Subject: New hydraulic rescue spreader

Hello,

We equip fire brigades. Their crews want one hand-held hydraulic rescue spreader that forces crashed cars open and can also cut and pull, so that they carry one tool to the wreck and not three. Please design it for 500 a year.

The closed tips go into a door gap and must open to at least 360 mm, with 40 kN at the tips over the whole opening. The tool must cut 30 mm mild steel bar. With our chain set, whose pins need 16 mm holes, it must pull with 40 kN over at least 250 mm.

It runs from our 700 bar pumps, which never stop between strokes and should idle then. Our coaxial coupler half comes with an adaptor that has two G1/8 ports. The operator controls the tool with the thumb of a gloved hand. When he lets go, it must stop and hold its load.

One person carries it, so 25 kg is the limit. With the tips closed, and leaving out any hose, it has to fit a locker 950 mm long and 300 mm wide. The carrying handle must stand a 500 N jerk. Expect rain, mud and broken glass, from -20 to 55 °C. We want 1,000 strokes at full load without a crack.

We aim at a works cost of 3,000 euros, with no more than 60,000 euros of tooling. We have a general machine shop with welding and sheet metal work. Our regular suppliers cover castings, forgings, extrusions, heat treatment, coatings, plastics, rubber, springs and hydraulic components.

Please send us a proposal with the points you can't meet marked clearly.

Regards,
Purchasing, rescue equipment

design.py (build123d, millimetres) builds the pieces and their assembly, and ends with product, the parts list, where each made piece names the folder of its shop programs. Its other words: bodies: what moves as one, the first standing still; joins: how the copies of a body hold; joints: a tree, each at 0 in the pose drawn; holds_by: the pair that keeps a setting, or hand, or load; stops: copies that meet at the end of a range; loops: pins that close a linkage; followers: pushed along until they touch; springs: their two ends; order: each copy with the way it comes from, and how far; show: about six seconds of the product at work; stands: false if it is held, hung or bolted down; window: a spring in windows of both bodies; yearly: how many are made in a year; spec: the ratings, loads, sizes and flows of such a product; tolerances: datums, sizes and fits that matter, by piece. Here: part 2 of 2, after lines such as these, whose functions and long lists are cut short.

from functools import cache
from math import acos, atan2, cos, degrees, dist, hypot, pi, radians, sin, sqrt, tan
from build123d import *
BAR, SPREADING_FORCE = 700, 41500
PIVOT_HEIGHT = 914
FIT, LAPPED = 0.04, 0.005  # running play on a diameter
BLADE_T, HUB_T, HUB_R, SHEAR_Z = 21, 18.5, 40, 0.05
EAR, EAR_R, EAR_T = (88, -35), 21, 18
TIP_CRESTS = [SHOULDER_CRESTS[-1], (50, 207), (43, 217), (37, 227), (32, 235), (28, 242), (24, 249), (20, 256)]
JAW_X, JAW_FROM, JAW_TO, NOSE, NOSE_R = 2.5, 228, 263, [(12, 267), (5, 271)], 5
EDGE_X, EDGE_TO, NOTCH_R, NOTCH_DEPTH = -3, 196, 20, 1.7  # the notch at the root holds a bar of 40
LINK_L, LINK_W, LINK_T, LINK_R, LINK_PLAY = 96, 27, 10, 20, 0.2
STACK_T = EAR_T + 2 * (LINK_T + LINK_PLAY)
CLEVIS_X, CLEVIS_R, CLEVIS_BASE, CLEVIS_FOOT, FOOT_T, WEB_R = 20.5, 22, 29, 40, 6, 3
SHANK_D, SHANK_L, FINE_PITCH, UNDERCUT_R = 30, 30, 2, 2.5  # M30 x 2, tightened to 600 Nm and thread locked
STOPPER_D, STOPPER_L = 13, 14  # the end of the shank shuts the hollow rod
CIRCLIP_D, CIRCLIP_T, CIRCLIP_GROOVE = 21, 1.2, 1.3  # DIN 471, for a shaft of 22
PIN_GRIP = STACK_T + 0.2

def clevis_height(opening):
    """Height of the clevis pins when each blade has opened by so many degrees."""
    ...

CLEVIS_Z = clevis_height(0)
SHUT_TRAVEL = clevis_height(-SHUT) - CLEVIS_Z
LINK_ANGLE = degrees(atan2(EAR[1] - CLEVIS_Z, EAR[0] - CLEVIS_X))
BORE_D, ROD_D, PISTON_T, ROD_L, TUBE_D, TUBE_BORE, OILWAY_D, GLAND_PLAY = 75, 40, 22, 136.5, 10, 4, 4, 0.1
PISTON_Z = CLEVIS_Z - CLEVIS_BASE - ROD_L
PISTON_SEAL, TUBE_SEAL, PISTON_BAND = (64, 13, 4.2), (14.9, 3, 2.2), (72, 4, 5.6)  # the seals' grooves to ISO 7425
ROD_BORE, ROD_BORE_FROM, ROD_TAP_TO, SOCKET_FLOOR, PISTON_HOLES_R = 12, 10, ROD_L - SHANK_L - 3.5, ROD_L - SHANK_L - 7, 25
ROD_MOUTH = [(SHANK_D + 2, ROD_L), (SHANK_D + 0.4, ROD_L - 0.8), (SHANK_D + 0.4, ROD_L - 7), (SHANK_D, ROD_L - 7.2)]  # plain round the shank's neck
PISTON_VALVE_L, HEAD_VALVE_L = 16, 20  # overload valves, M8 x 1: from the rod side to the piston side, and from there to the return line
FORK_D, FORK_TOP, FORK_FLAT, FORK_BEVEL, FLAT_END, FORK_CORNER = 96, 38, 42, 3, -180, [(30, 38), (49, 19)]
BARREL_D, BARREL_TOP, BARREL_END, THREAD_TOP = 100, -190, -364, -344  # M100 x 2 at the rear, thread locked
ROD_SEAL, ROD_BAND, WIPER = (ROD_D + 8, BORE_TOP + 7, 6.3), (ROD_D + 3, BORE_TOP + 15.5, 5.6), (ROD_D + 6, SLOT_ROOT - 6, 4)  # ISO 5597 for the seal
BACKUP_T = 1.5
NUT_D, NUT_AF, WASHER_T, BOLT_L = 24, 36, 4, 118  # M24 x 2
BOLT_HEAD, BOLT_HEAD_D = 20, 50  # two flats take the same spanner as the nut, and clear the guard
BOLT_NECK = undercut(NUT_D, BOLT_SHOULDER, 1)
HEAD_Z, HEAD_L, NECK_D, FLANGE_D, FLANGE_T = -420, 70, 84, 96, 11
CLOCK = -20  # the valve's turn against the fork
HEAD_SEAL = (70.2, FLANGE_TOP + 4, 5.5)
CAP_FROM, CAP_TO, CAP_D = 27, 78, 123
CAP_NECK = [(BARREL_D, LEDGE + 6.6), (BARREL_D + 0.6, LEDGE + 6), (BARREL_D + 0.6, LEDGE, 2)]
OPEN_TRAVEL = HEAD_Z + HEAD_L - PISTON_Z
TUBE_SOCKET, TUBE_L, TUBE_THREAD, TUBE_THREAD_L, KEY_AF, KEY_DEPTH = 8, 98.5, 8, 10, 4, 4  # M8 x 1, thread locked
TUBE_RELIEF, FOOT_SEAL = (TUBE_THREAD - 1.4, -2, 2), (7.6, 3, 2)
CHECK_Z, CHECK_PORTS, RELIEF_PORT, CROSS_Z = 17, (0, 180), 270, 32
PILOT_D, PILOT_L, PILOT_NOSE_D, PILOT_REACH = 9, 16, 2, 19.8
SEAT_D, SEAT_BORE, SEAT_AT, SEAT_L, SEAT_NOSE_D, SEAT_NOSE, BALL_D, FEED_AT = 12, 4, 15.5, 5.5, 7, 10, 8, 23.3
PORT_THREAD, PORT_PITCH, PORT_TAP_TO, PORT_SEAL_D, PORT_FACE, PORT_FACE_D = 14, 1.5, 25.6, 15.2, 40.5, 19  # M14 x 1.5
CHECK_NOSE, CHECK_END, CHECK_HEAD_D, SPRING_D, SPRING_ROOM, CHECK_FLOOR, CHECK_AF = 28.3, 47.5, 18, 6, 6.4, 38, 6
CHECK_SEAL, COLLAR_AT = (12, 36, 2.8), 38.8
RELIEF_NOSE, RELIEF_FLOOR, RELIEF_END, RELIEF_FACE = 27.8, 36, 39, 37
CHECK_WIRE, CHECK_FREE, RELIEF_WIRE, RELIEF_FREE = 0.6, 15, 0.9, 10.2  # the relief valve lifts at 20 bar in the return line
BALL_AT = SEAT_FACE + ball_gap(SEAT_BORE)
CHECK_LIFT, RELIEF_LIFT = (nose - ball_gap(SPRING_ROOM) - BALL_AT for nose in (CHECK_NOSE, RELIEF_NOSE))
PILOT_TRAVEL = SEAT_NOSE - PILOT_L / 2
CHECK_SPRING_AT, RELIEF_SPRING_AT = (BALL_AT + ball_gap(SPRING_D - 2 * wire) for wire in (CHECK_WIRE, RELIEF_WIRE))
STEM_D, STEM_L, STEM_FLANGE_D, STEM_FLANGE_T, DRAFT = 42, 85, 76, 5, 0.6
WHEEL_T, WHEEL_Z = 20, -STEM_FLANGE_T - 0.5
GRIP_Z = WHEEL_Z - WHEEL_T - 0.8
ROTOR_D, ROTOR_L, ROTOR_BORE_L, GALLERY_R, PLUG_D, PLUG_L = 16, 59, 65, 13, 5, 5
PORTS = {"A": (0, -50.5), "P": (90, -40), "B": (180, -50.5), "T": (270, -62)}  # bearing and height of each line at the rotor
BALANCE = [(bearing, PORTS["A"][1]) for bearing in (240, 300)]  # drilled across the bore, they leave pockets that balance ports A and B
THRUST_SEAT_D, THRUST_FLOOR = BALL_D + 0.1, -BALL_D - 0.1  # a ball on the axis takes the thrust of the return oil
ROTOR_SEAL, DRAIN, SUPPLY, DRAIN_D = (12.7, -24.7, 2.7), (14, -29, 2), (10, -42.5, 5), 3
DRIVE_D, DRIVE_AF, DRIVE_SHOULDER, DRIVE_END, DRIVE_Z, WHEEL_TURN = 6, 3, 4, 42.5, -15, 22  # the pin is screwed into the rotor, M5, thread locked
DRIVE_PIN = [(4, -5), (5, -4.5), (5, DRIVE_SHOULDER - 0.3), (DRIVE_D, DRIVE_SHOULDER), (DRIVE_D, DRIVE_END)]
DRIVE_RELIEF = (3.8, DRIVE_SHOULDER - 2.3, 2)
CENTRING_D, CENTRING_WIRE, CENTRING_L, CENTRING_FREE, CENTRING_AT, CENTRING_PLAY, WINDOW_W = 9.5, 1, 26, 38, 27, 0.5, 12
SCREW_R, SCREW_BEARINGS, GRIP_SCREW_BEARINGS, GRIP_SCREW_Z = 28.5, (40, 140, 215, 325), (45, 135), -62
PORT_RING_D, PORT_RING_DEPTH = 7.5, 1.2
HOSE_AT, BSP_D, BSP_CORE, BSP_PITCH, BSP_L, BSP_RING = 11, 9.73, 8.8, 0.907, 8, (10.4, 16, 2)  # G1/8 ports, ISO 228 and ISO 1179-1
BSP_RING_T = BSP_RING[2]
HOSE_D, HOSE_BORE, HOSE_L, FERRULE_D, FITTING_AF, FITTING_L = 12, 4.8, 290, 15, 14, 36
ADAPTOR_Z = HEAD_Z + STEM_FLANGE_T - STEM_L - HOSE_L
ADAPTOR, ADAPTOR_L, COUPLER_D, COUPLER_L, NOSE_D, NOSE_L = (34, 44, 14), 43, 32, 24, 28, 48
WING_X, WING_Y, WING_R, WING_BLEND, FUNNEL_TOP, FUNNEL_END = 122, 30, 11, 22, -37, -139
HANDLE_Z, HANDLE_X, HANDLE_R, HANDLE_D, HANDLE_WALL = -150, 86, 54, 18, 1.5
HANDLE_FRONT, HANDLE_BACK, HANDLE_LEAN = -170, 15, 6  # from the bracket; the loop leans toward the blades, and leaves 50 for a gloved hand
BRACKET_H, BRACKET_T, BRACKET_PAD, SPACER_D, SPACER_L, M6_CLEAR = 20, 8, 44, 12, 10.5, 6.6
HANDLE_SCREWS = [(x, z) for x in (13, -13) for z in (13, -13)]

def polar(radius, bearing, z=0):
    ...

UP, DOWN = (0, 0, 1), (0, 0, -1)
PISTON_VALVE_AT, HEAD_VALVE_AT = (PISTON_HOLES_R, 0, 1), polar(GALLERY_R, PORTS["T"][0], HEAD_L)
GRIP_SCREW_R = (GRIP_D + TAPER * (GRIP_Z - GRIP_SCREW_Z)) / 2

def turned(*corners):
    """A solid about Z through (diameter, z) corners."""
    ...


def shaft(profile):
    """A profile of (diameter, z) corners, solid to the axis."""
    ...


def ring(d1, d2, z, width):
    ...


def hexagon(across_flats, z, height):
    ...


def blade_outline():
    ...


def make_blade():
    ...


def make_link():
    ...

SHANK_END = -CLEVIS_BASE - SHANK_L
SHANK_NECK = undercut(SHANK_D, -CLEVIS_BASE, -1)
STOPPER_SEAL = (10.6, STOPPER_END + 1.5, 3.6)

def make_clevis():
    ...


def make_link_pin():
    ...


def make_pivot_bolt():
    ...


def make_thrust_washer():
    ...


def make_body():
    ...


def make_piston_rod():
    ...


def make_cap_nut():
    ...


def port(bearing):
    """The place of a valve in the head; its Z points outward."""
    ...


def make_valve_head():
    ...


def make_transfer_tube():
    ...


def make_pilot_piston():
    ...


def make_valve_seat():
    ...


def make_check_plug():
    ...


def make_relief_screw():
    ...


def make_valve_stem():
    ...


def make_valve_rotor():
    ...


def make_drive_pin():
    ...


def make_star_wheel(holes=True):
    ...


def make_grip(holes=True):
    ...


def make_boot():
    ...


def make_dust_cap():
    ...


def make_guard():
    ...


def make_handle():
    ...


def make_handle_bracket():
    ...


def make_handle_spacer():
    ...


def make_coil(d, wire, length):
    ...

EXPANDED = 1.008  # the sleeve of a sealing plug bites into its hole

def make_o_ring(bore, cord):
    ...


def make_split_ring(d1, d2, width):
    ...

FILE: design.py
def make_glide_seal(face_d, size, cord):
    """A hard sliding ring on its O-ring, about the middle of its groove."""
    root_d, _, width = size
    way = 1 if face_d > root_d else -1
    with BuildPart() as seal:
        Torus(root_d / 2 + way * 0.33 * cord, cord / 2)
        add(ring(root_d + way * 1.55 * cord, face_d + way * 0.1, -0.45 * width, 0.9 * width))
    return seal.part

def make_lip_seal():
    root_d, _, width = ROD_SEAL
    with BuildPart() as seal:
        add(turned((ROD_D, width), (ROD_D, 3), (ROD_D - 1, 0.6), (ROD_D + 1.6, 0.2), (ROD_D + 4, 3), (root_d - 1.6, 0.2), (root_d + 0.8, 0.6), (root_d, 3), (root_d, width)))
    return seal.part


def make_overload_valve(length):
    """Its nose seals on the floor of its hole; z = 0 at the mouth."""
    with BuildPart() as valve:
        add(shaft([(8, 1), (8, length - 3), (6.4, length - 2.5), (6.4, length + 1.18), (4.4, length + 1.78)]))
        add(hexagon(KEY_AF, 1, 3), mode=Mode.SUBTRACT)
    return valve.part


def make_grease_nipple():
    with BuildPart() as nipple:
        add([shaft([(8, -5.5), (8, 0)]), hexagon(9, 0, 3), shaft([(6.5, 3), (4.5, 5.5), (6.5, 7.5), (6.5, 8.5), (4, 10)])])
    return nipple.part


def make_ball():
    with BuildPart() as ball:
        Sphere(BALL_D / 2)
    return ball.part


def make_cap_screw(d, length, head, key):
    with BuildPart() as screw:
        add(shaft([(d - 1, -length), (d, 0.5 - length), *head]))
        add(hexagon(key, head[-1][1] - key * 0.6, key), mode=Mode.SUBTRACT)
    return screw.part


def make_tube_plug():
    bore = HANDLE_D - 2 * HANDLE_WALL
    with BuildPart() as plug:
        add(turned((0, -2), (HANDLE_D - 2, -2), (HANDLE_D, -1), (HANDLE_D, 0), (bore - 2, 0), (bore - 2, 11), (bore - 4, 11), (bore - 4, -0.5), (0, -0.5)))
        add([ring(bore - 2, bore + 0.5, z, 0.8) for z in (3, 6, 9)])
    return plug.part

def make_lock_nut():
    with BuildPart() as nut:
        add(hexagon(NUT_AF, 0, 21.5))
        add(shaft([(NUT_AF, 0), (42, 2.3), (42, 19.2), (NUT_AF, 21.5)]), mode=Mode.INTERSECT)
        add(shaft([(33.8, 21.5), (33.8, 26.2), (28.8, 28.7)]))
        Hole(NUT_D / 2)
    return nut.part

def make_circlip():
    with BuildPart() as clip:
        with BuildSketch():
            with Locations((0, 0.6)):
                Circle(CIRCLIP_D / 2 + 2)
            with Locations([(x, -CIRCLIP_D / 2 - 1.9) for x in (2.6, -2.6)]):
                Circle(2.1)
                Circle(1, mode=Mode.SUBTRACT)
            Circle(CIRCLIP_D / 2, mode=Mode.SUBTRACT)
            Rectangle(1.2, CIRCLIP_D, align=(Align.CENTER, Align.MAX), mode=Mode.SUBTRACT)
        extrude(amount=CIRCLIP_T)
    return clip.part


HOSE_END = polar(HOSE_AT, 90 - CLOCK, -HOSE_L)


def make_hose():
    """From its port in the stem to its port in the adaptor."""
    fitting = shaft([(BSP_D, BSP_L), (BSP_D, -10), (FERRULE_D, -10), (FERRULE_D, -FITTING_L)]) + hexagon(FITTING_AF, -BSP_RING_T - 7, 7)
    with BuildPart() as hose:
        with Locations(Pos(0, HOSE_AT, 0), Pos(HOSE_END) * Rot(0, 0, -CLOCK) * Rot(180, 0, 0)):
            add(fitting - ring(0, HOSE_BORE, -FITTING_L, FITTING_L + BSP_L))
        for d, mode in ((HOSE_D, Mode.ADD), (HOSE_BORE, Mode.SUBTRACT)):
            for at in (Vector(0, HOSE_AT, -FITTING_L), Vector(HOSE_END) + (0, 0, FITTING_L)):
                with BuildSketch(Plane.XY.shift_origin((at.X, at.Y, 0)).offset(at.Z)):
                    Circle(d / 2)
            loft(mode=mode)
    return hose.part


def make_coupler():
    nose = -ADAPTOR_L - COUPLER_L
    with BuildPart() as coupler:
        with BuildSketch():
            RectangleRounded(*ADAPTOR)
        extrude(amount=-ADAPTOR_L)
        add(shaft([(COUPLER_D + 1.5, -ADAPTOR_L), (COUPLER_D + 1.5, -ADAPTOR_L - 4), (COUPLER_D, -ADAPTOR_L - 5), (COUPLER_D, nose), (NOSE_D, nose), (NOSE_D, nose - NOSE_L + 2), (NOSE_D - 2, nose - NOSE_L)]))
        with Locations((0, HOSE_AT), (0, -HOSE_AT)):
            Hole(BSP_D / 2, BSP_L + 4)
    return coupler.part


def middle(groove_size, backups=0):
    """Height of an O-ring in its groove, beside a back-up ring above (1) or below (-1) it."""
    return groove_size[1] + (groove_size[2] - backups * BACKUP_T) / 2


tool = Pos(0, 0, PIVOT_HEIGHT)
sides = [tool, tool * Rot(0, 0, 180)]
flat = Rot(90, 0, 0)
piston = tool * Pos(0, 0, PISTON_Z)
head = tool * Pos(0, 0, HEAD_Z) * Rot(0, 0, CLOCK)
stem = head * Pos(0, 0, STEM_FLANGE_T)
tube = head * Pos(0, 0, HEAD_L - TUBE_SOCKET)
checks, relief = [head * port(bearing) for bearing in CHECK_PORTS], head * port(RELIEF_PORT)
centring = stem * Pos(-CENTRING_L / 2, -CENTRING_AT, -CENTRING_D / 2) * Rot(0, 90, 0)
adaptor = tool * Pos(0, 0, ADAPTOR_Z)
bolt = tool * flat * Pos(0, 0, -FORK_FLAT)
bracket = tool * Pos(0, FORK_FLAT + SPACER_L + BRACKET_T, HANDLE_Z)
handle = bracket * Pos(0, -BRACKET_T / 2, 0) * Rot(-HANDLE_LEAN, 0, 0)
links = [side * flat * Pos(CLEVIS_X, CLEVIS_Z, z) * Rot(0, 0, LINK_ANGLE) for z in (STACK_T / 2 - LINK_T, -STACK_T / 2) for side in sides]
pins = [side * flat * Pos(*at, STACK_T / 2) * Rot(180, 0, 0) for at in ((CLEVIS_X, CLEVIS_Z), EAR) for side in sides]
outward = lambda radius, bearing, z: Pos(polar(radius, bearing, z)) * Rot(0, 0, bearing) * Rot(0, 90, 0)
plugs = [head * Pos(FEED_AT, 0, HEAD_L), head * outward(NECK_D / 2, 0, CROSS_Z), *[stem * outward(STEM_D / 2, *p) for p in (*PORTS.values(), *BALANCE)]]
grip_screws = [stem * outward(GRIP_SCREW_R, bearing, GRIP_SCREW_Z) for bearing in GRIP_SCREW_BEARINGS]

if __name__ == "__main__":
    blade, link, pin, circlip, shim, hose = make_blade(), make_link(), make_link_pin(), make_circlip(), make_thrust_washer(), make_hose()
    seat, ball, check_plug, spacer = make_valve_seat(), make_ball(), make_check_plug(), make_handle_spacer()
    assembly = Compound(children=[
        tool * make_body(),  # Body-1
        *[side * flat * blade for side in sides],  # Blade
        *[side * flat * Pos(0, 0, HUB_T) * shim for side in sides],  # Thrust washer
        bolt * make_pivot_bolt(),  # Pivot bolt-1
        bolt * Pos(0, 0, -BOLT_HEAD) * Rot(180, 0, 0) * make_grease_nipple(),  # Grease nipple-1
        tool * flat * Pos(0, 0, FORK_FLAT) * ring(25, 44, 0, WASHER_T),  # Pivot washer-1
        tool * flat * Pos(0, 0, FORK_FLAT + WASHER_T) * Rot(0, 0, -12) * make_lock_nut(),  # Lock nut-1
        *[place * link for place in links],  # Link
        *[place * pin for place in pins],  # Link pin
        *[place * Pos(0, 0, PIN_GRIP + 0.05) * circlip for place in pins],  # Circlip
        tool * Pos(0, 0, CLEVIS_Z) * make_clevis(),  # Clevis-1
        tool * Pos(0, 0, CLEVIS_Z + middle(STOPPER_SEAL, 1)) * make_o_ring(10.5, 1.5),  # Stopper seal-1
        tool * Pos(0, 0, CLEVIS_Z + sum(STOPPER_SEAL[1:]) - BACKUP_T) * make_split_ring(STOPPER_SEAL[0], STOPPER_D, BACKUP_T),  # Stopper back-up ring-1
        piston * make_piston_rod(),  # Piston rod-1
        piston * Pos(0, 0, middle(PISTON_SEAL)) * make_glide_seal(BORE_D, PISTON_SEAL, 3.55),  # Piston seal-1
        piston * Pos(0, 0, PISTON_BAND[1]) * make_split_ring(PISTON_BAND[0], BORE_D - FIT, PISTON_BAND[2]),  # Piston guide band-1
        piston * Pos(0, 0, middle(TUBE_SEAL)) * make_glide_seal(TUBE_D, TUBE_SEAL, 1.8),  # Tube seal-1
        piston * Pos(PISTON_VALVE_AT) * make_overload_valve(PISTON_VALVE_L),  # Piston overload valve-1
        tool * Pos(0, 0, ROD_SEAL[1]) * make_lip_seal(),  # Rod seal-1
        tool * Pos(0, 0, ROD_BAND[1]) * make_split_ring(ROD_D, ROD_BAND[0], ROD_BAND[2]),  # Rod guide band-1
        tool * Pos(0, 0, WIPER[1]) * turned((WIPER[0], 0), (WIPER[0], WIPER[2]), (ROD_D - 0.8, WIPER[2]), (ROD_D + 2, 0)),  # Wiper-1
        tool * make_guard(),  # Guard-1
        handle * make_handle(),  # Handle-1
        bracket * flat * make_handle_bracket(),  # Handle bracket-1
        *[bracket * Pos(x, -BRACKET_T, z) * flat * spacer for x, z in HANDLE_SCREWS],  # Handle spacer
        *[bracket * Pos(x, 0, z) * Rot(-90, 0, 0) * make_cap_screw(6, 30, [(6, 0), (10, 0), (10, 5.4), (8.8, 6)], 5) for x, z in HANDLE_SCREWS],  # Handle screw
        *[handle * Pos(x, HANDLE_BACK, 0) * flat * make_tube_plug() for x in (HANDLE_X, -HANDLE_X)],  # Handle plug
        head * make_valve_head(),  # Valve head-1
        head * make_cap_nut(),  # Cap nut-1
        head * Pos(0, 0, middle(HEAD_SEAL, -1)) * make_o_ring(70, 3),  # Head seal-1
        head * Pos(0, 0, HEAD_SEAL[1]) * make_split_ring(HEAD_SEAL[0], BORE_D, BACKUP_T),  # Head back-up ring-1
        head * Pos(HEAD_VALVE_AT) * Rot(180, 0, 0) * make_overload_valve(HEAD_VALVE_L),  # Head overload valve-1
        tube * make_transfer_tube(),  # Transfer tube-1
        tube * Pos(0, 0, middle(FOOT_SEAL)) * make_o_ring(7.5, 1.5),  # Tube foot seal-1
        *[place * Pos(0, 0, -0.5) * ring(0, PLUG_D * EXPANDED, -PLUG_L, PLUG_L) for place in plugs],  # Drilling plug
        checks[0] * make_pilot_piston(),  # Pilot piston-1
        *[place * seat for place in (*checks, relief)],  # Valve seat
        *[place * Pos(0, 0, BALL_AT) * ball for place in (*checks, relief)],  # Valve ball
        *[place * Pos(0, 0, CHECK_SPRING_AT) * make_coil(SPRING_D, CHECK_WIRE, CHECK_FLOOR - CHECK_SPRING_AT) for place in checks],  # Check spring
        *[place * check_plug for place in checks],  # Check plug
        *[place * Pos(0, 0, middle(CHECK_SEAL)) * make_o_ring(12, 2) for place in checks],  # Check plug seal
        relief * Pos(0, 0, RELIEF_SPRING_AT) * make_coil(SPRING_D, RELIEF_WIRE, RELIEF_FLOOR - RELIEF_SPRING_AT),  # Relief spring-1
        relief * make_relief_screw(),  # Relief screw-1
        stem * make_valve_stem(),  # Valve stem-1
        *[stem * Pos(polar(GALLERY_R, PORTS[line][0], PORT_RING_DEPTH / 2)) * make_o_ring(4.5, 1.5) for line in "ABT"],  # Port seal
        *[stem * Pos(polar(SCREW_R, bearing, 0.1 - STEM_FLANGE_T)) * Rot(180, 0, 0) * make_cap_screw(5, 16, [(5, -3.1), (11.2, 0)], 3) for bearing in SCREW_BEARINGS],  # Stem screw
        stem * make_valve_rotor(),  # Valve rotor-1
        stem * Pos(0, 0, middle(ROTOR_SEAL)) * make_o_ring(12.5, 2),  # Rotor seal-1
        stem * Pos(0, 0, THRUST_FLOOR + BALL_D / 2) * ball,  # Thrust ball-1
        stem * outward(0, 90, DRIVE_Z) * make_drive_pin(),  # Drive pin-1
        centring * make_coil(CENTRING_D, CENTRING_WIRE, CENTRING_L),  # Centring spring-1
        stem * Pos(0, 0, WHEEL_Z) * make_star_wheel(),  # Star wheel-1
        stem * Pos(0, 0, GRIP_Z) * make_grip(),  # Grip-1
        *[place * make_cap_screw(4, 10, [(4, 0), (7.6, 0), (7.6, 0.4), (6, 1.6), (3.4, 2.2)], 2.5) for place in grip_screws],  # Grip screw
        stem * Pos(0, 0, -STEM_L) * hose,  # Pressure hose-1
        stem * Pos(0, 0, -STEM_L) * Rot(0, 0, 180) * hose,  # Return hose-1
        *[place * Pos(0, y, 0) * ring(*BSP_RING[:2], 0, BSP_RING_T) for place in (stem * Pos(0, 0, -STEM_L - BSP_RING_T), adaptor) for y in (HOSE_AT, -HOSE_AT)],  # Hose sealing ring
        adaptor * make_coupler(),  # Coupler-1
        adaptor * make_boot(),  # Boot-1
        adaptor * Pos(0, 0, -ADAPTOR_L - COUPLER_L) * make_dust_cap(),  # Dust cap-1
    ])


def at(place, *point):
    return list((place * Pos(*point)).position)


def way(place, *direction):
    return list((place * Pos(*direction)).position - place.position)


def copies(name, *numbers):
    return [f"{name}-{n}" for n in numbers or (1,)]


def put(names, direction=DOWN, travel=30):
    return {"put": names.split(", "), "from": list(direction), "travel": travel}


def group(name, steps):
    return {"group": name, "steps": [{"put": steps[0].split(", ")}, *steps[1:]]}


def made(folder, material, finish, **more):
    return {"folder": folder, "material": material, "finish": finish, **more}


def bought(name, material, finish, **more):
    return {"bought": name, "material": material, "finish": finish, **more}


def thread(male, d, pitch, start, end):
    start, end = ([0, 0, p] if isinstance(p, (int, float)) else list(p) for p in (start, end))
    return {"male": male, "d": d, "pitch": pitch, "from": start, "to": end}


ALLOY, STEEL, CASE, BLACK = "aluminium 7075-T6", "alloy steel 42CrMo4", "case-hardening steel 16MnCr5", "blackened steel"  # 42CrMo4 is bought tempered
FRONT, REAR = (0, -1, 0), (0, 1, 0)
hose_ends = [thread(True, BSP_D, BSP_PITCH, (0, HOSE_AT, 0), (0, HOSE_AT, BSP_L)), thread(True, BSP_D, BSP_PITCH, HOSE_END, Vector(HOSE_END) - (0, 0, BSP_L))]
split_ring = lambda name: bought(name, "acetal (POM)", "white plastic", flexible=True)
overload_valve = lambda flow, length: bought(f"screw-in relief valve M8 x 1 x {length}, 800 bar, flow {flow} its nose", "stainless steel 420", "stainless steel",
                                             threads=[thread(True, 8, 1, 1, length - 3)])  # thread locked
outs = [way(place, *UP) for place in (*checks, relief)]
supply, drain = (at(stem, 0, y, -STEM_L) for y in (HOSE_AT, -HOSE_AT))
PUSH, PULL = (BAR / 10 * pi / 4 * (BORE_D**2 - TUBE_D**2 - d**2) for d in (0, ROD_D))
LEVER = (CLEVIS_Z - clevis_height(1)) / radians(1) / 2  # the moment on each shut blade for one newton at the ram
stalls = [(PULL, -1, TIP_CRESTS[-3]), (PUSH, 1, (JAW_X, JAW_TO - 13)), (PUSH, 1, (EDGE_X + NOTCH_DEPTH, HUB_R + 16))]

product = {
    "name": "Hydraulic rescue spreader-cutter",
    "yearly": 500,
    "stands": False,
    "pieces": {
        "Body": made("body", ALLOY, "aluminium", threads=[thread(True, BARREL_D, FINE_PITCH, BARREL_END, THREAD_TOP)]),
        "Blade": made("blade", STEEL, "zinc steel"),
        "Thrust washer": made("thrust_washer", "stainless spring steel 301", "stainless steel"),
        "Pivot bolt": made("pivot_bolt", STEEL, BLACK, threads=[thread(True, NUT_D, FINE_PITCH, BOLT_NECK[0][1], BOLT_L)]),
        "Link": made("link", STEEL, BLACK),
        "Link pin": made("link_pin", STEEL, BLACK),  # phosphated, and fitted with MoS2 paste
        "Clevis": made("clevis", STEEL, BLACK, threads=[thread(True, SHANK_D, FINE_PITCH, SHANK_END, SHANK_NECK[0][1])]),
        "Piston rod": made("piston_rod", STEEL, "chrome", threads=[thread(False, SHANK_D, FINE_PITCH, ROD_TAP_TO, ROD_MOUTH[-1][1])]),
        "Guard": made("guard", "rubber CR", "#e8450c plastic"),  # orange rubber
        "Handle": made("handle", "structural steel S355", "#8a8884 paint"),
        "Handle bracket": made("handle_bracket", "structural steel S355", "#8a8884 paint"),
        "Handle spacer": made("handle_spacer", "stainless steel 303", "stainless steel"),
        "Valve head": made("valve_head", ALLOY, "aluminium", threads=[
            thread(False, TUBE_THREAD, 1, HEAD_L - TUBE_SOCKET - TUBE_THREAD_L - 2, HEAD_L - TUBE_SOCKET),
            *[thread(False, PORT_THREAD, PORT_PITCH, polar(PORT_TAP_TO, b, CHECK_Z), polar(RELIEF_FACE if b == RELIEF_PORT else CHECK_SEAL[1], b, CHECK_Z))
              for b in (*CHECK_PORTS, RELIEF_PORT)]]),
        "Cap nut": made("cap_nut", STEEL, "zinc steel", threads=[thread(False, BARREL_D, FINE_PITCH, CAP_NECK[0][1], CAP_TO)]),
        "Transfer tube": made("transfer_tube", STEEL, "chrome", threads=[thread(True, TUBE_THREAD, 1, -TUBE_THREAD_L, TUBE_RELIEF[1])]),
        "Pilot piston": made("pilot_piston", "bearing steel 100Cr6", "steel"),
        "Valve seat": made("valve_seat", "bearing steel 100Cr6", "steel"),
        "Check plug": made("check_plug", STEEL, BLACK, threads=[thread(True, PORT_THREAD, PORT_PITCH, CHECK_NOSE, CHECK_SEAL[1])]),  # thread locked
        "Relief screw": made("relief_screw", STEEL, BLACK, threads=[thread(True, PORT_THREAD, PORT_PITCH, RELIEF_NOSE, RELIEF_END)]),  # set, then thread locked
        "Check spring": made("check_spring", "spring steel", "steel"),
        "Relief spring": made("relief_spring", "stainless spring steel 301", "stainless steel"),
        "Centring spring": made("centring_spring", "stainless spring steel 301", "stainless steel"),
        "Valve stem": made("valve_stem", STEEL, BLACK),
        "Valve rotor": made("valve_rotor", CASE, "steel"),
        "Drive pin": made("drive_pin", "stainless steel 303", "stainless steel", threads=[thread(True, 5, 0.8, DRIVE_PIN[0][1], DRIVE_RELIEF[1])]),
        "Star wheel": made("star_wheel", "PA6-GF30", "black plastic"),
        "Grip": made("grip", "PA6-GF30", "black plastic"),
        "Boot": made("boot", "rubber CR", "black rubber"),
        "Dust cap": made("dust_cap", "rubber CR", "black rubber"),
        # Its torque draws the cheeks onto the blades, and so sets the play between the shear faces
        "Lock nut": bought("high nylon-insert lock nut ISO 10512 M24 x 2, class 10", "steel", "zinc steel", threads=[thread(False, NUT_D, FINE_PITCH, 0, 21.5)]),
        "Grease nipple": bought("grease nipple DIN 71412 A M8 x 1", "steel", "zinc steel", threads=[thread(True, 8, 1, -5.5, 0)]),
        "Pivot washer": {"bought": "ISO7089 M24", "finish": BLACK},
        "Circlip": bought("circlip DIN 471 22 x 1.2", "spring steel", BLACK, flexible=True),
        "Handle screw": {"bought": "ISO4762 M6x30", "finish": "stainless steel"},  # thread locked
        "Stem screw": {"bought": "ISO10642 M5x16", "finish": "zinc steel"},  # thread locked
        "Grip screw": {"bought": "ISO7380 M4x10", "finish": "stainless steel"},  # thread locked
        "Valve ball": {"bought": "BALL 8"},
        "Thrust ball": {"bought": "BALL 8"},
        "Piston overload valve": overload_valve("from", PISTON_VALVE_L),
        "Head overload valve": overload_valve("toward", HEAD_VALVE_L),

        "Drilling plug": bought("expander sealing plug 5 x 5, 700 bar", "steel", "steel"),
        "Handle plug": bought("ribbed tube plug 18 x 1.5", "LDPE", "black plastic", flexible=True),

        **{name: {"bought": f"ORING {size}", "material": "rubber NBR"} for name, size in (
            ("Head seal", "70x3"), ("Port seal", "4.5x1.5"), ("Stopper seal", "10.5x1.5"))},  # 90 Shore A
        "Rotor seal": {"bought": "ORING 12.5x2", "material": "rubber NBR"},  # 70 Shore A: it holds only return oil, and lets the spring centre the rotor
        "Check plug seal": {"bought": "ORING 12x2", "material": "TPU"},  # 93 Shore A, which needs no back-up ring
        "Tube foot seal": {"bought": "ORING 7.5x1.5", "material": "TPU"},  # 93 Shore A, likewise
        "Piston seal": bought("piston glide seal ISO 7425-1 75 x 64 x 4.2, polyurethane 72 Shore D on an NBR O-ring, 800 bar", "TPU", "yellow plastic"),
        "Tube seal": bought("rod glide seal ISO 7425-2 10 x 14.9 x 2.2, polyurethane 72 Shore D on an NBR O-ring, 800 bar", "TPU", "yellow plastic"),
        "Rod seal": bought("polyurethane U-cup with anti-extrusion ring ISO 5597 40 x 48 x 6.3, 800 bar", "TPU", "blue plastic"),
        "Head back-up ring": split_ring("split back-up ring 70.2 x 75 x 1.5"),
        "Stopper back-up ring": split_ring("split back-up ring 10.6 x 13 x 1.5"),
        "Piston guide band": split_ring("split guide band 72 x 75 x 5.6"),
        "Rod guide band": split_ring("split guide band 40 x 43 x 5.6"),
        "Wiper": bought("rod wiper 40 x 46 x 4", "rubber NBR", "black rubber"),
        "Hose sealing ring": bought("bonded seal G1/8, 10.4 x 16 x 2, steel with an NBR lip", "steel", "zinc steel"),
        "Pressure hose": bought("hose assembly DN5, 700 bar, burst 2800 bar, G1/8 ends, one swivelling", "PA6", "#28508c plastic", grams=100, threads=hose_ends),
        "Return hose": bought("hose assembly DN5, 700 bar, burst 2800 bar, G1/8 ends, one swivelling, grey", "PA6", "#3c3c42 plastic", grams=100, threads=hose_ends),
        "Coupler": bought("coaxial quick coupler, male half with two-port adaptor G1/8, 700 bar", "steel", "nickel", grams=520,
                          threads=[thread(False, BSP_D, BSP_PITCH, (0, y, 0), (0, y, -BSP_L - 4)) for y in (HOSE_AT, -HOSE_AT)]),
    },
    "bodies": {  # the link pins are free to turn in all their eyes
        "frame": ["Body-1"],
        "ram": ["Piston rod-1", "Piston seal-1", "Piston guide band-1", "Tube seal-1", "Piston overload valve-1",
                "Clevis-1", "Stopper seal-1", "Stopper back-up ring-1", *copies("Link pin", 1, 2), *copies("Circlip", 1, 2)],
        **{f"link {n}": [f"Link-{n}"] for n in (1, 2, 3, 4)},
        **{f"blade {n}": [f"Blade-{n}", f"Link pin-{n + 2}", f"Circlip-{n + 2}"] for n in (1, 2)},
        "wheel": ["Valve rotor-1", "Rotor seal-1", "Thrust ball-1", "Drive pin-1", "Star wheel-1"],
        "pilot": ["Pilot piston-1"],
        **{f"ball {n}": [f"Valve ball-{n}"] for n in (1, 2, 3)},
    },
    "joins": [
        ["Handle-1", "Handle bracket-1", "weld"],  # TIG fillets
        *[[plug, "Handle-1", "press"] for plug in copies("Handle plug", 1, 2)],
        *[[f"Circlip-{n}", f"Link pin-{n}", "snap"] for n in (1, 2, 3, 4)],
        *[[f"Drilling plug-{n}", "Valve head-1" if n < 3 else "Valve stem-1", "press"] for n in range(1, len(plugs) + 1)],  # expanded in their holes
        *[[seat, "Valve head-1", "press"] for seat in copies("Valve seat", 1, 2, 3)],
        ["Guard-1", "Body-1", "press"],  # stretched on, and kept there by the handle's spacers
        ["Boot-1", "Coupler-1", "press"], ["Dust cap-1", "Coupler-1", "press"]],  # stretched on; the cap is pulled off for coupling
    "joints": [
        {"name": "ram", "type": "slide", "on": "frame", "moves": "ram", "at": at(piston, 0, 0, 0), "axis": UP, "range": [OPEN_TRAVEL, SHUT_TRAVEL], "holds_by": "load"},
        # The ram's stroke limits the links to 40 degrees and the blades to 49
        *[{"name": f"link {n}", "type": "hinge", "on": "ram", "moves": f"link {n}", "at": at(link, 0, 0, LINK_T / 2), "axis": way(link, *DOWN)} for n, link in enumerate(links, 1)],
        *[{"name": f"blade {n}", "type": "hinge", "on": "frame", "moves": f"blade {n}", "at": at(side, 0, 0, 0), "axis": way(side, *REAR)} for n, side in enumerate(sides, 1)],
        {"name": "wheel", "type": "hinge", "on": "frame", "moves": "wheel", "at": at(stem, 0, 0, DRIVE_Z), "axis": UP, "range": [-WHEEL_TURN, WHEEL_TURN]},
        {"name": "pilot", "type": "slide", "on": "frame", "moves": "pilot", "at": at(checks[0], 0, 0, 0), "axis": outs[0], "range": [-PILOT_TRAVEL, PILOT_TRAVEL], "holds_by": "load"},
        *[{"name": f"ball {n}", "type": "slide", "on": "frame", "moves": f"ball {n}", "at": at(place, 0, 0, BALL_AT), "axis": outs[n - 1], "range": [0, lift]}
          for n, place, lift in zip((1, 2, 3), (*checks, relief), (CHECK_LIFT, CHECK_LIFT, RELIEF_LIFT))]],
    "loops": [{"between": [f"link {n}", f"blade {2 - n % 2}"], "at": at(link, LINK_L, 0, LINK_T / 2), "axis": REAR} for n, link in enumerate(links, 1)],
    # The pilot piston lifts the ball of the line that drains; the oil itself lifts the other one
    "followers": [{"joint": f"ball {n}", "between": [f"Valve ball-{n}", "Pilot piston-1"], "toward": -1} for n in (1, 2)],
    "stops": [
        {"joint": "ram", "at": OPEN_TRAVEL, "between": ["Piston rod-1", "Valve head-1"]},
        {"joint": "ram", "at": SHUT_TRAVEL, "between": ["Blade-1", "Blade-2"]},
        *[{"joint": "wheel", "at": turn, "between": ["Drive pin-1", "Valve stem-1"]} for turn in (-WHEEL_TURN, WHEEL_TURN)],
        *[{"joint": "pilot", "at": travel, "between": ["Pilot piston-1", f"Valve seat-{n}"]} for n, travel in ((1, PILOT_TRAVEL), (2, -PILOT_TRAVEL))],
        {"joint": "ball 3", "at": 0, "between": ["Valve ball-3", "Valve seat-3"]},
        {"joint": "ball 3", "at": RELIEF_LIFT, "between": ["Valve ball-3", "Relief screw-1"]}],
    "springs": [
        {"copy": "Centring spring-1", "from": ["frame", at(centring, 0, 0, 0)], "to": ["wheel", at(centring, 0, 0, CENTRING_L)], "window": True},
        *[{"copy": f"Check spring-{n}", "from": [f"ball {n}", at(place, 0, 0, CHECK_SPRING_AT)], "to": ["frame", at(place, 0, 0, CHECK_FLOOR)]} for n, place in enumerate(checks, 1)],
        {"copy": "Relief spring-1", "from": ["ball 3", at(relief, 0, 0, RELIEF_SPRING_AT)], "to": ["frame", at(relief, 0, 0, RELIEF_FLOOR)]}],
    "order": [
        {"put": ["Body-1"]},
        put("Wiper-1", UP, 260), put("Rod guide band-1", DOWN, 150), put("Rod seal-1", DOWN, 150),
        group("linkage", ["Clevis-1", put("Stopper back-up ring-1"), put("Stopper seal-1"), put("Link-1, Link-2, Link-3, Link-4", UP, 50),
                          put("Link pin-1", FRONT, 50), put("Link pin-2", REAR, 50), put("Circlip-1", REAR), put("Circlip-2", FRONT)]),
        put("@linkage", (1, 0, 0), 170),  # the fork keeps it from turning while the piston is screwed on
        group("piston", ["Piston rod-1", put("Piston overload valve-1"), put("Tube seal-1"), put("Piston guide band-1"), put("Piston seal-1", UP, 140)]),
        put("@piston", DOWN, 240),  # a cone in its socket leads the rod through the seals
        put("Blade-1", (0.3, 0, 1), 150), put("Blade-2", (-0.3, 0, 1), 350),
        put("Thrust washer-1", (-1, 0, 0.6), 130), put("Thrust washer-2", (1, 0, 0.6), 130),
        put("Pivot bolt-1", REAR, 120), put("Pivot washer-1", FRONT, 40), put("Lock nut-1", FRONT, 40), put("Grease nipple-1", REAR),
        put("Link pin-3", FRONT, 50), put("Link pin-4", REAR, 50), put("Circlip-3", REAR), put("Circlip-4", FRONT),
        put("Guard-1", DOWN, 360), put(", ".join(copies("Handle spacer", 1, 2, 3, 4)), REAR),
        group("handle", ["Handle-1", put("Handle bracket-1", way(handle, *REAR)), put("Handle plug-1, Handle plug-2", way(handle, *REAR))]),
        put("@handle", DOWN, 230), put(", ".join(copies("Handle screw", 1, 2, 3, 4)), REAR, 40),
        group("tube", ["Transfer tube-1", put("Tube foot seal-1")]),
        group("head", ["Valve head-1", put("Head overload valve-1", UP), put("Drilling plug-1", UP), put("Drilling plug-2", outs[0]), put("Pilot piston-1", outs[0], 70),
                       *[put(f"Valve seat-{n}", outs[n - 1]) for n in (1, 2, 3)], put("Head back-up ring-1", UP), put("Head seal-1", UP), put("@tube", UP)]),
        put("@head", DOWN, 110), put("Cap nut-1", DOWN, 90),
        *[step for n in (1, 2) for step in (
            put(f"Valve ball-{n}", outs[n - 1]), put(f"Check spring-{n}", outs[n - 1]),
            group(f"plug {n}", [f"Check plug-{n}", put(f"Check plug seal-{n}", outs[2 - n])]), put(f"@plug {n}", outs[n - 1]))],
        put("Valve ball-3", outs[2]), put("Relief spring-1", outs[2]), put("Relief screw-1", outs[2]),
        group("rotor", ["Valve rotor-1", put("Rotor seal-1", UP), put("Thrust ball-1", UP)]),
        group("stem", ["Valve stem-1", *[put(f"Drilling plug-{n}", way(plugs[n - 1], *UP)) for n in range(3, len(plugs) + 1)], put("@rotor", UP, 65)]),
        put(", ".join(copies("Port seal", 1, 2, 3))), put("@stem"), put(", ".join(copies("Stem screw", 1, 2, 3, 4)), DOWN, 100),
        put("Centring spring-1", DOWN, 90), put("Star wheel-1", DOWN, 90), put("Drive pin-1", way(stem, *REAR), 50),
        put("Hose sealing ring-1, Hose sealing ring-2"), put("Pressure hose-1, Return hose-1"), put("Grip-1", DOWN, 370),
        *[put(f"Grip screw-{n}", way(place, *UP)) for n, place in enumerate(grip_screws, 1)],
        put("Boot-1", DOWN, 110), put("Hose sealing ring-3, Hose sealing ring-4", DOWN, 60), put("Coupler-1", DOWN, 50), put("Dust cap-1", DOWN, 60)],
    "show": [
        {"move": {"wheel": -WHEEL_TURN, "pilot": -PILOT_TRAVEL}, "seconds": 0.4}, {"move": {"ram": OPEN_TRAVEL}, "seconds": 2.2},
        {"move": {"wheel": 0, "pilot": 0}, "seconds": 0.4}, {"move": {"wheel": WHEEL_TURN, "pilot": PILOT_TRAVEL}, "seconds": 0.4},
        {"move": {"ram": SHUT_TRAVEL}, "seconds": 2.2}, {"move": {"wheel": 0, "pilot": 0}, "seconds": 0.4}],
    "tolerances": {
        "Valve stem": {"features": [{"at": [ROTOR_D / 2, 0, -32], "size": [-0.0025, 0.0025], "ra": 0.2}]},
        "Valve rotor": {"features": [{"at": [(ROTOR_D - LAPPED) / 2, 0, -32], "size": [-0.0025, 0.0025], "ra": 0.2}]},
        "Valve head": {"features": [{"at": [0, PILOT_D / 2, CHECK_Z], "size": "H6", "ra": 0.4}]}},
    "spec": {
        "size": [2 * WING_X, None, round(PIVOT_HEIGHT + blade_outline().bounding_box().max.Y)], "grams": 20100, "use": "outdoor", "celsius": [-20, 55],
        "mates": [["Valve stem-1", "G1/8"]],
        "loads": [*[{"in": name, "bar": BAR} for name in ("Body-1", "Valve head-1", "Valve stem-1")], {"on": "Handle-1", "newtons": 500},
                  {"joint": "ram", "newtons": PUSH},
                  *[{"on": "Blade-1", "newtons": ram * LEVER / y, "way": [side, 0, 0], "at": at(tool, x, 0, y)} for ram, side, (x, y) in stalls]],
        "work": [{"drive": "ram", "by": "fluid", "out": "blade 1", "travel": 48, "newtons": 2 * SPREADING_FORCE * TIP_CRESTS[-3][1], "rated": PULL}],
        # In the middle position the pump idles at a few bar
        "flows": [{"of": "hydraulic oil", "bar": BAR, "in": supply, "out": drain, "open": {"wheel": 0}, "bore": 2},
                  {"of": "hydraulic oil", "bar": 20, "in": drain, "out": at(relief, 0, 0, RELIEF_FLOOR - 3), "open": {"ball 3": RELIEF_LIFT}, "shut": {"ball 3": 0}, "bore": 1},
                  *[{"of": "hydraulic oil", "bar": BAR, "in": supply, "out": at(stem, -k * GALLERY_R, 0, -5), "open": {"wheel": k * WHEEL_TURN}, "shut": {"wheel": -k * WHEEL_TURN}, "bore": 1} for k in (1, -1)],
                  *[{"of": "hydraulic oil", "bar": BAR, "in": at(piston, 0, ROD_D / 2 + 1, z), "out": drain, "open": {"wheel": k * WHEEL_TURN, "pilot": k * PILOT_TRAVEL}, "shut": {"wheel": 0, "pilot": 0}, "bore": 1}
                    for k, z in ((1, PISTON_T + 4), (-1, -10))]]},
}
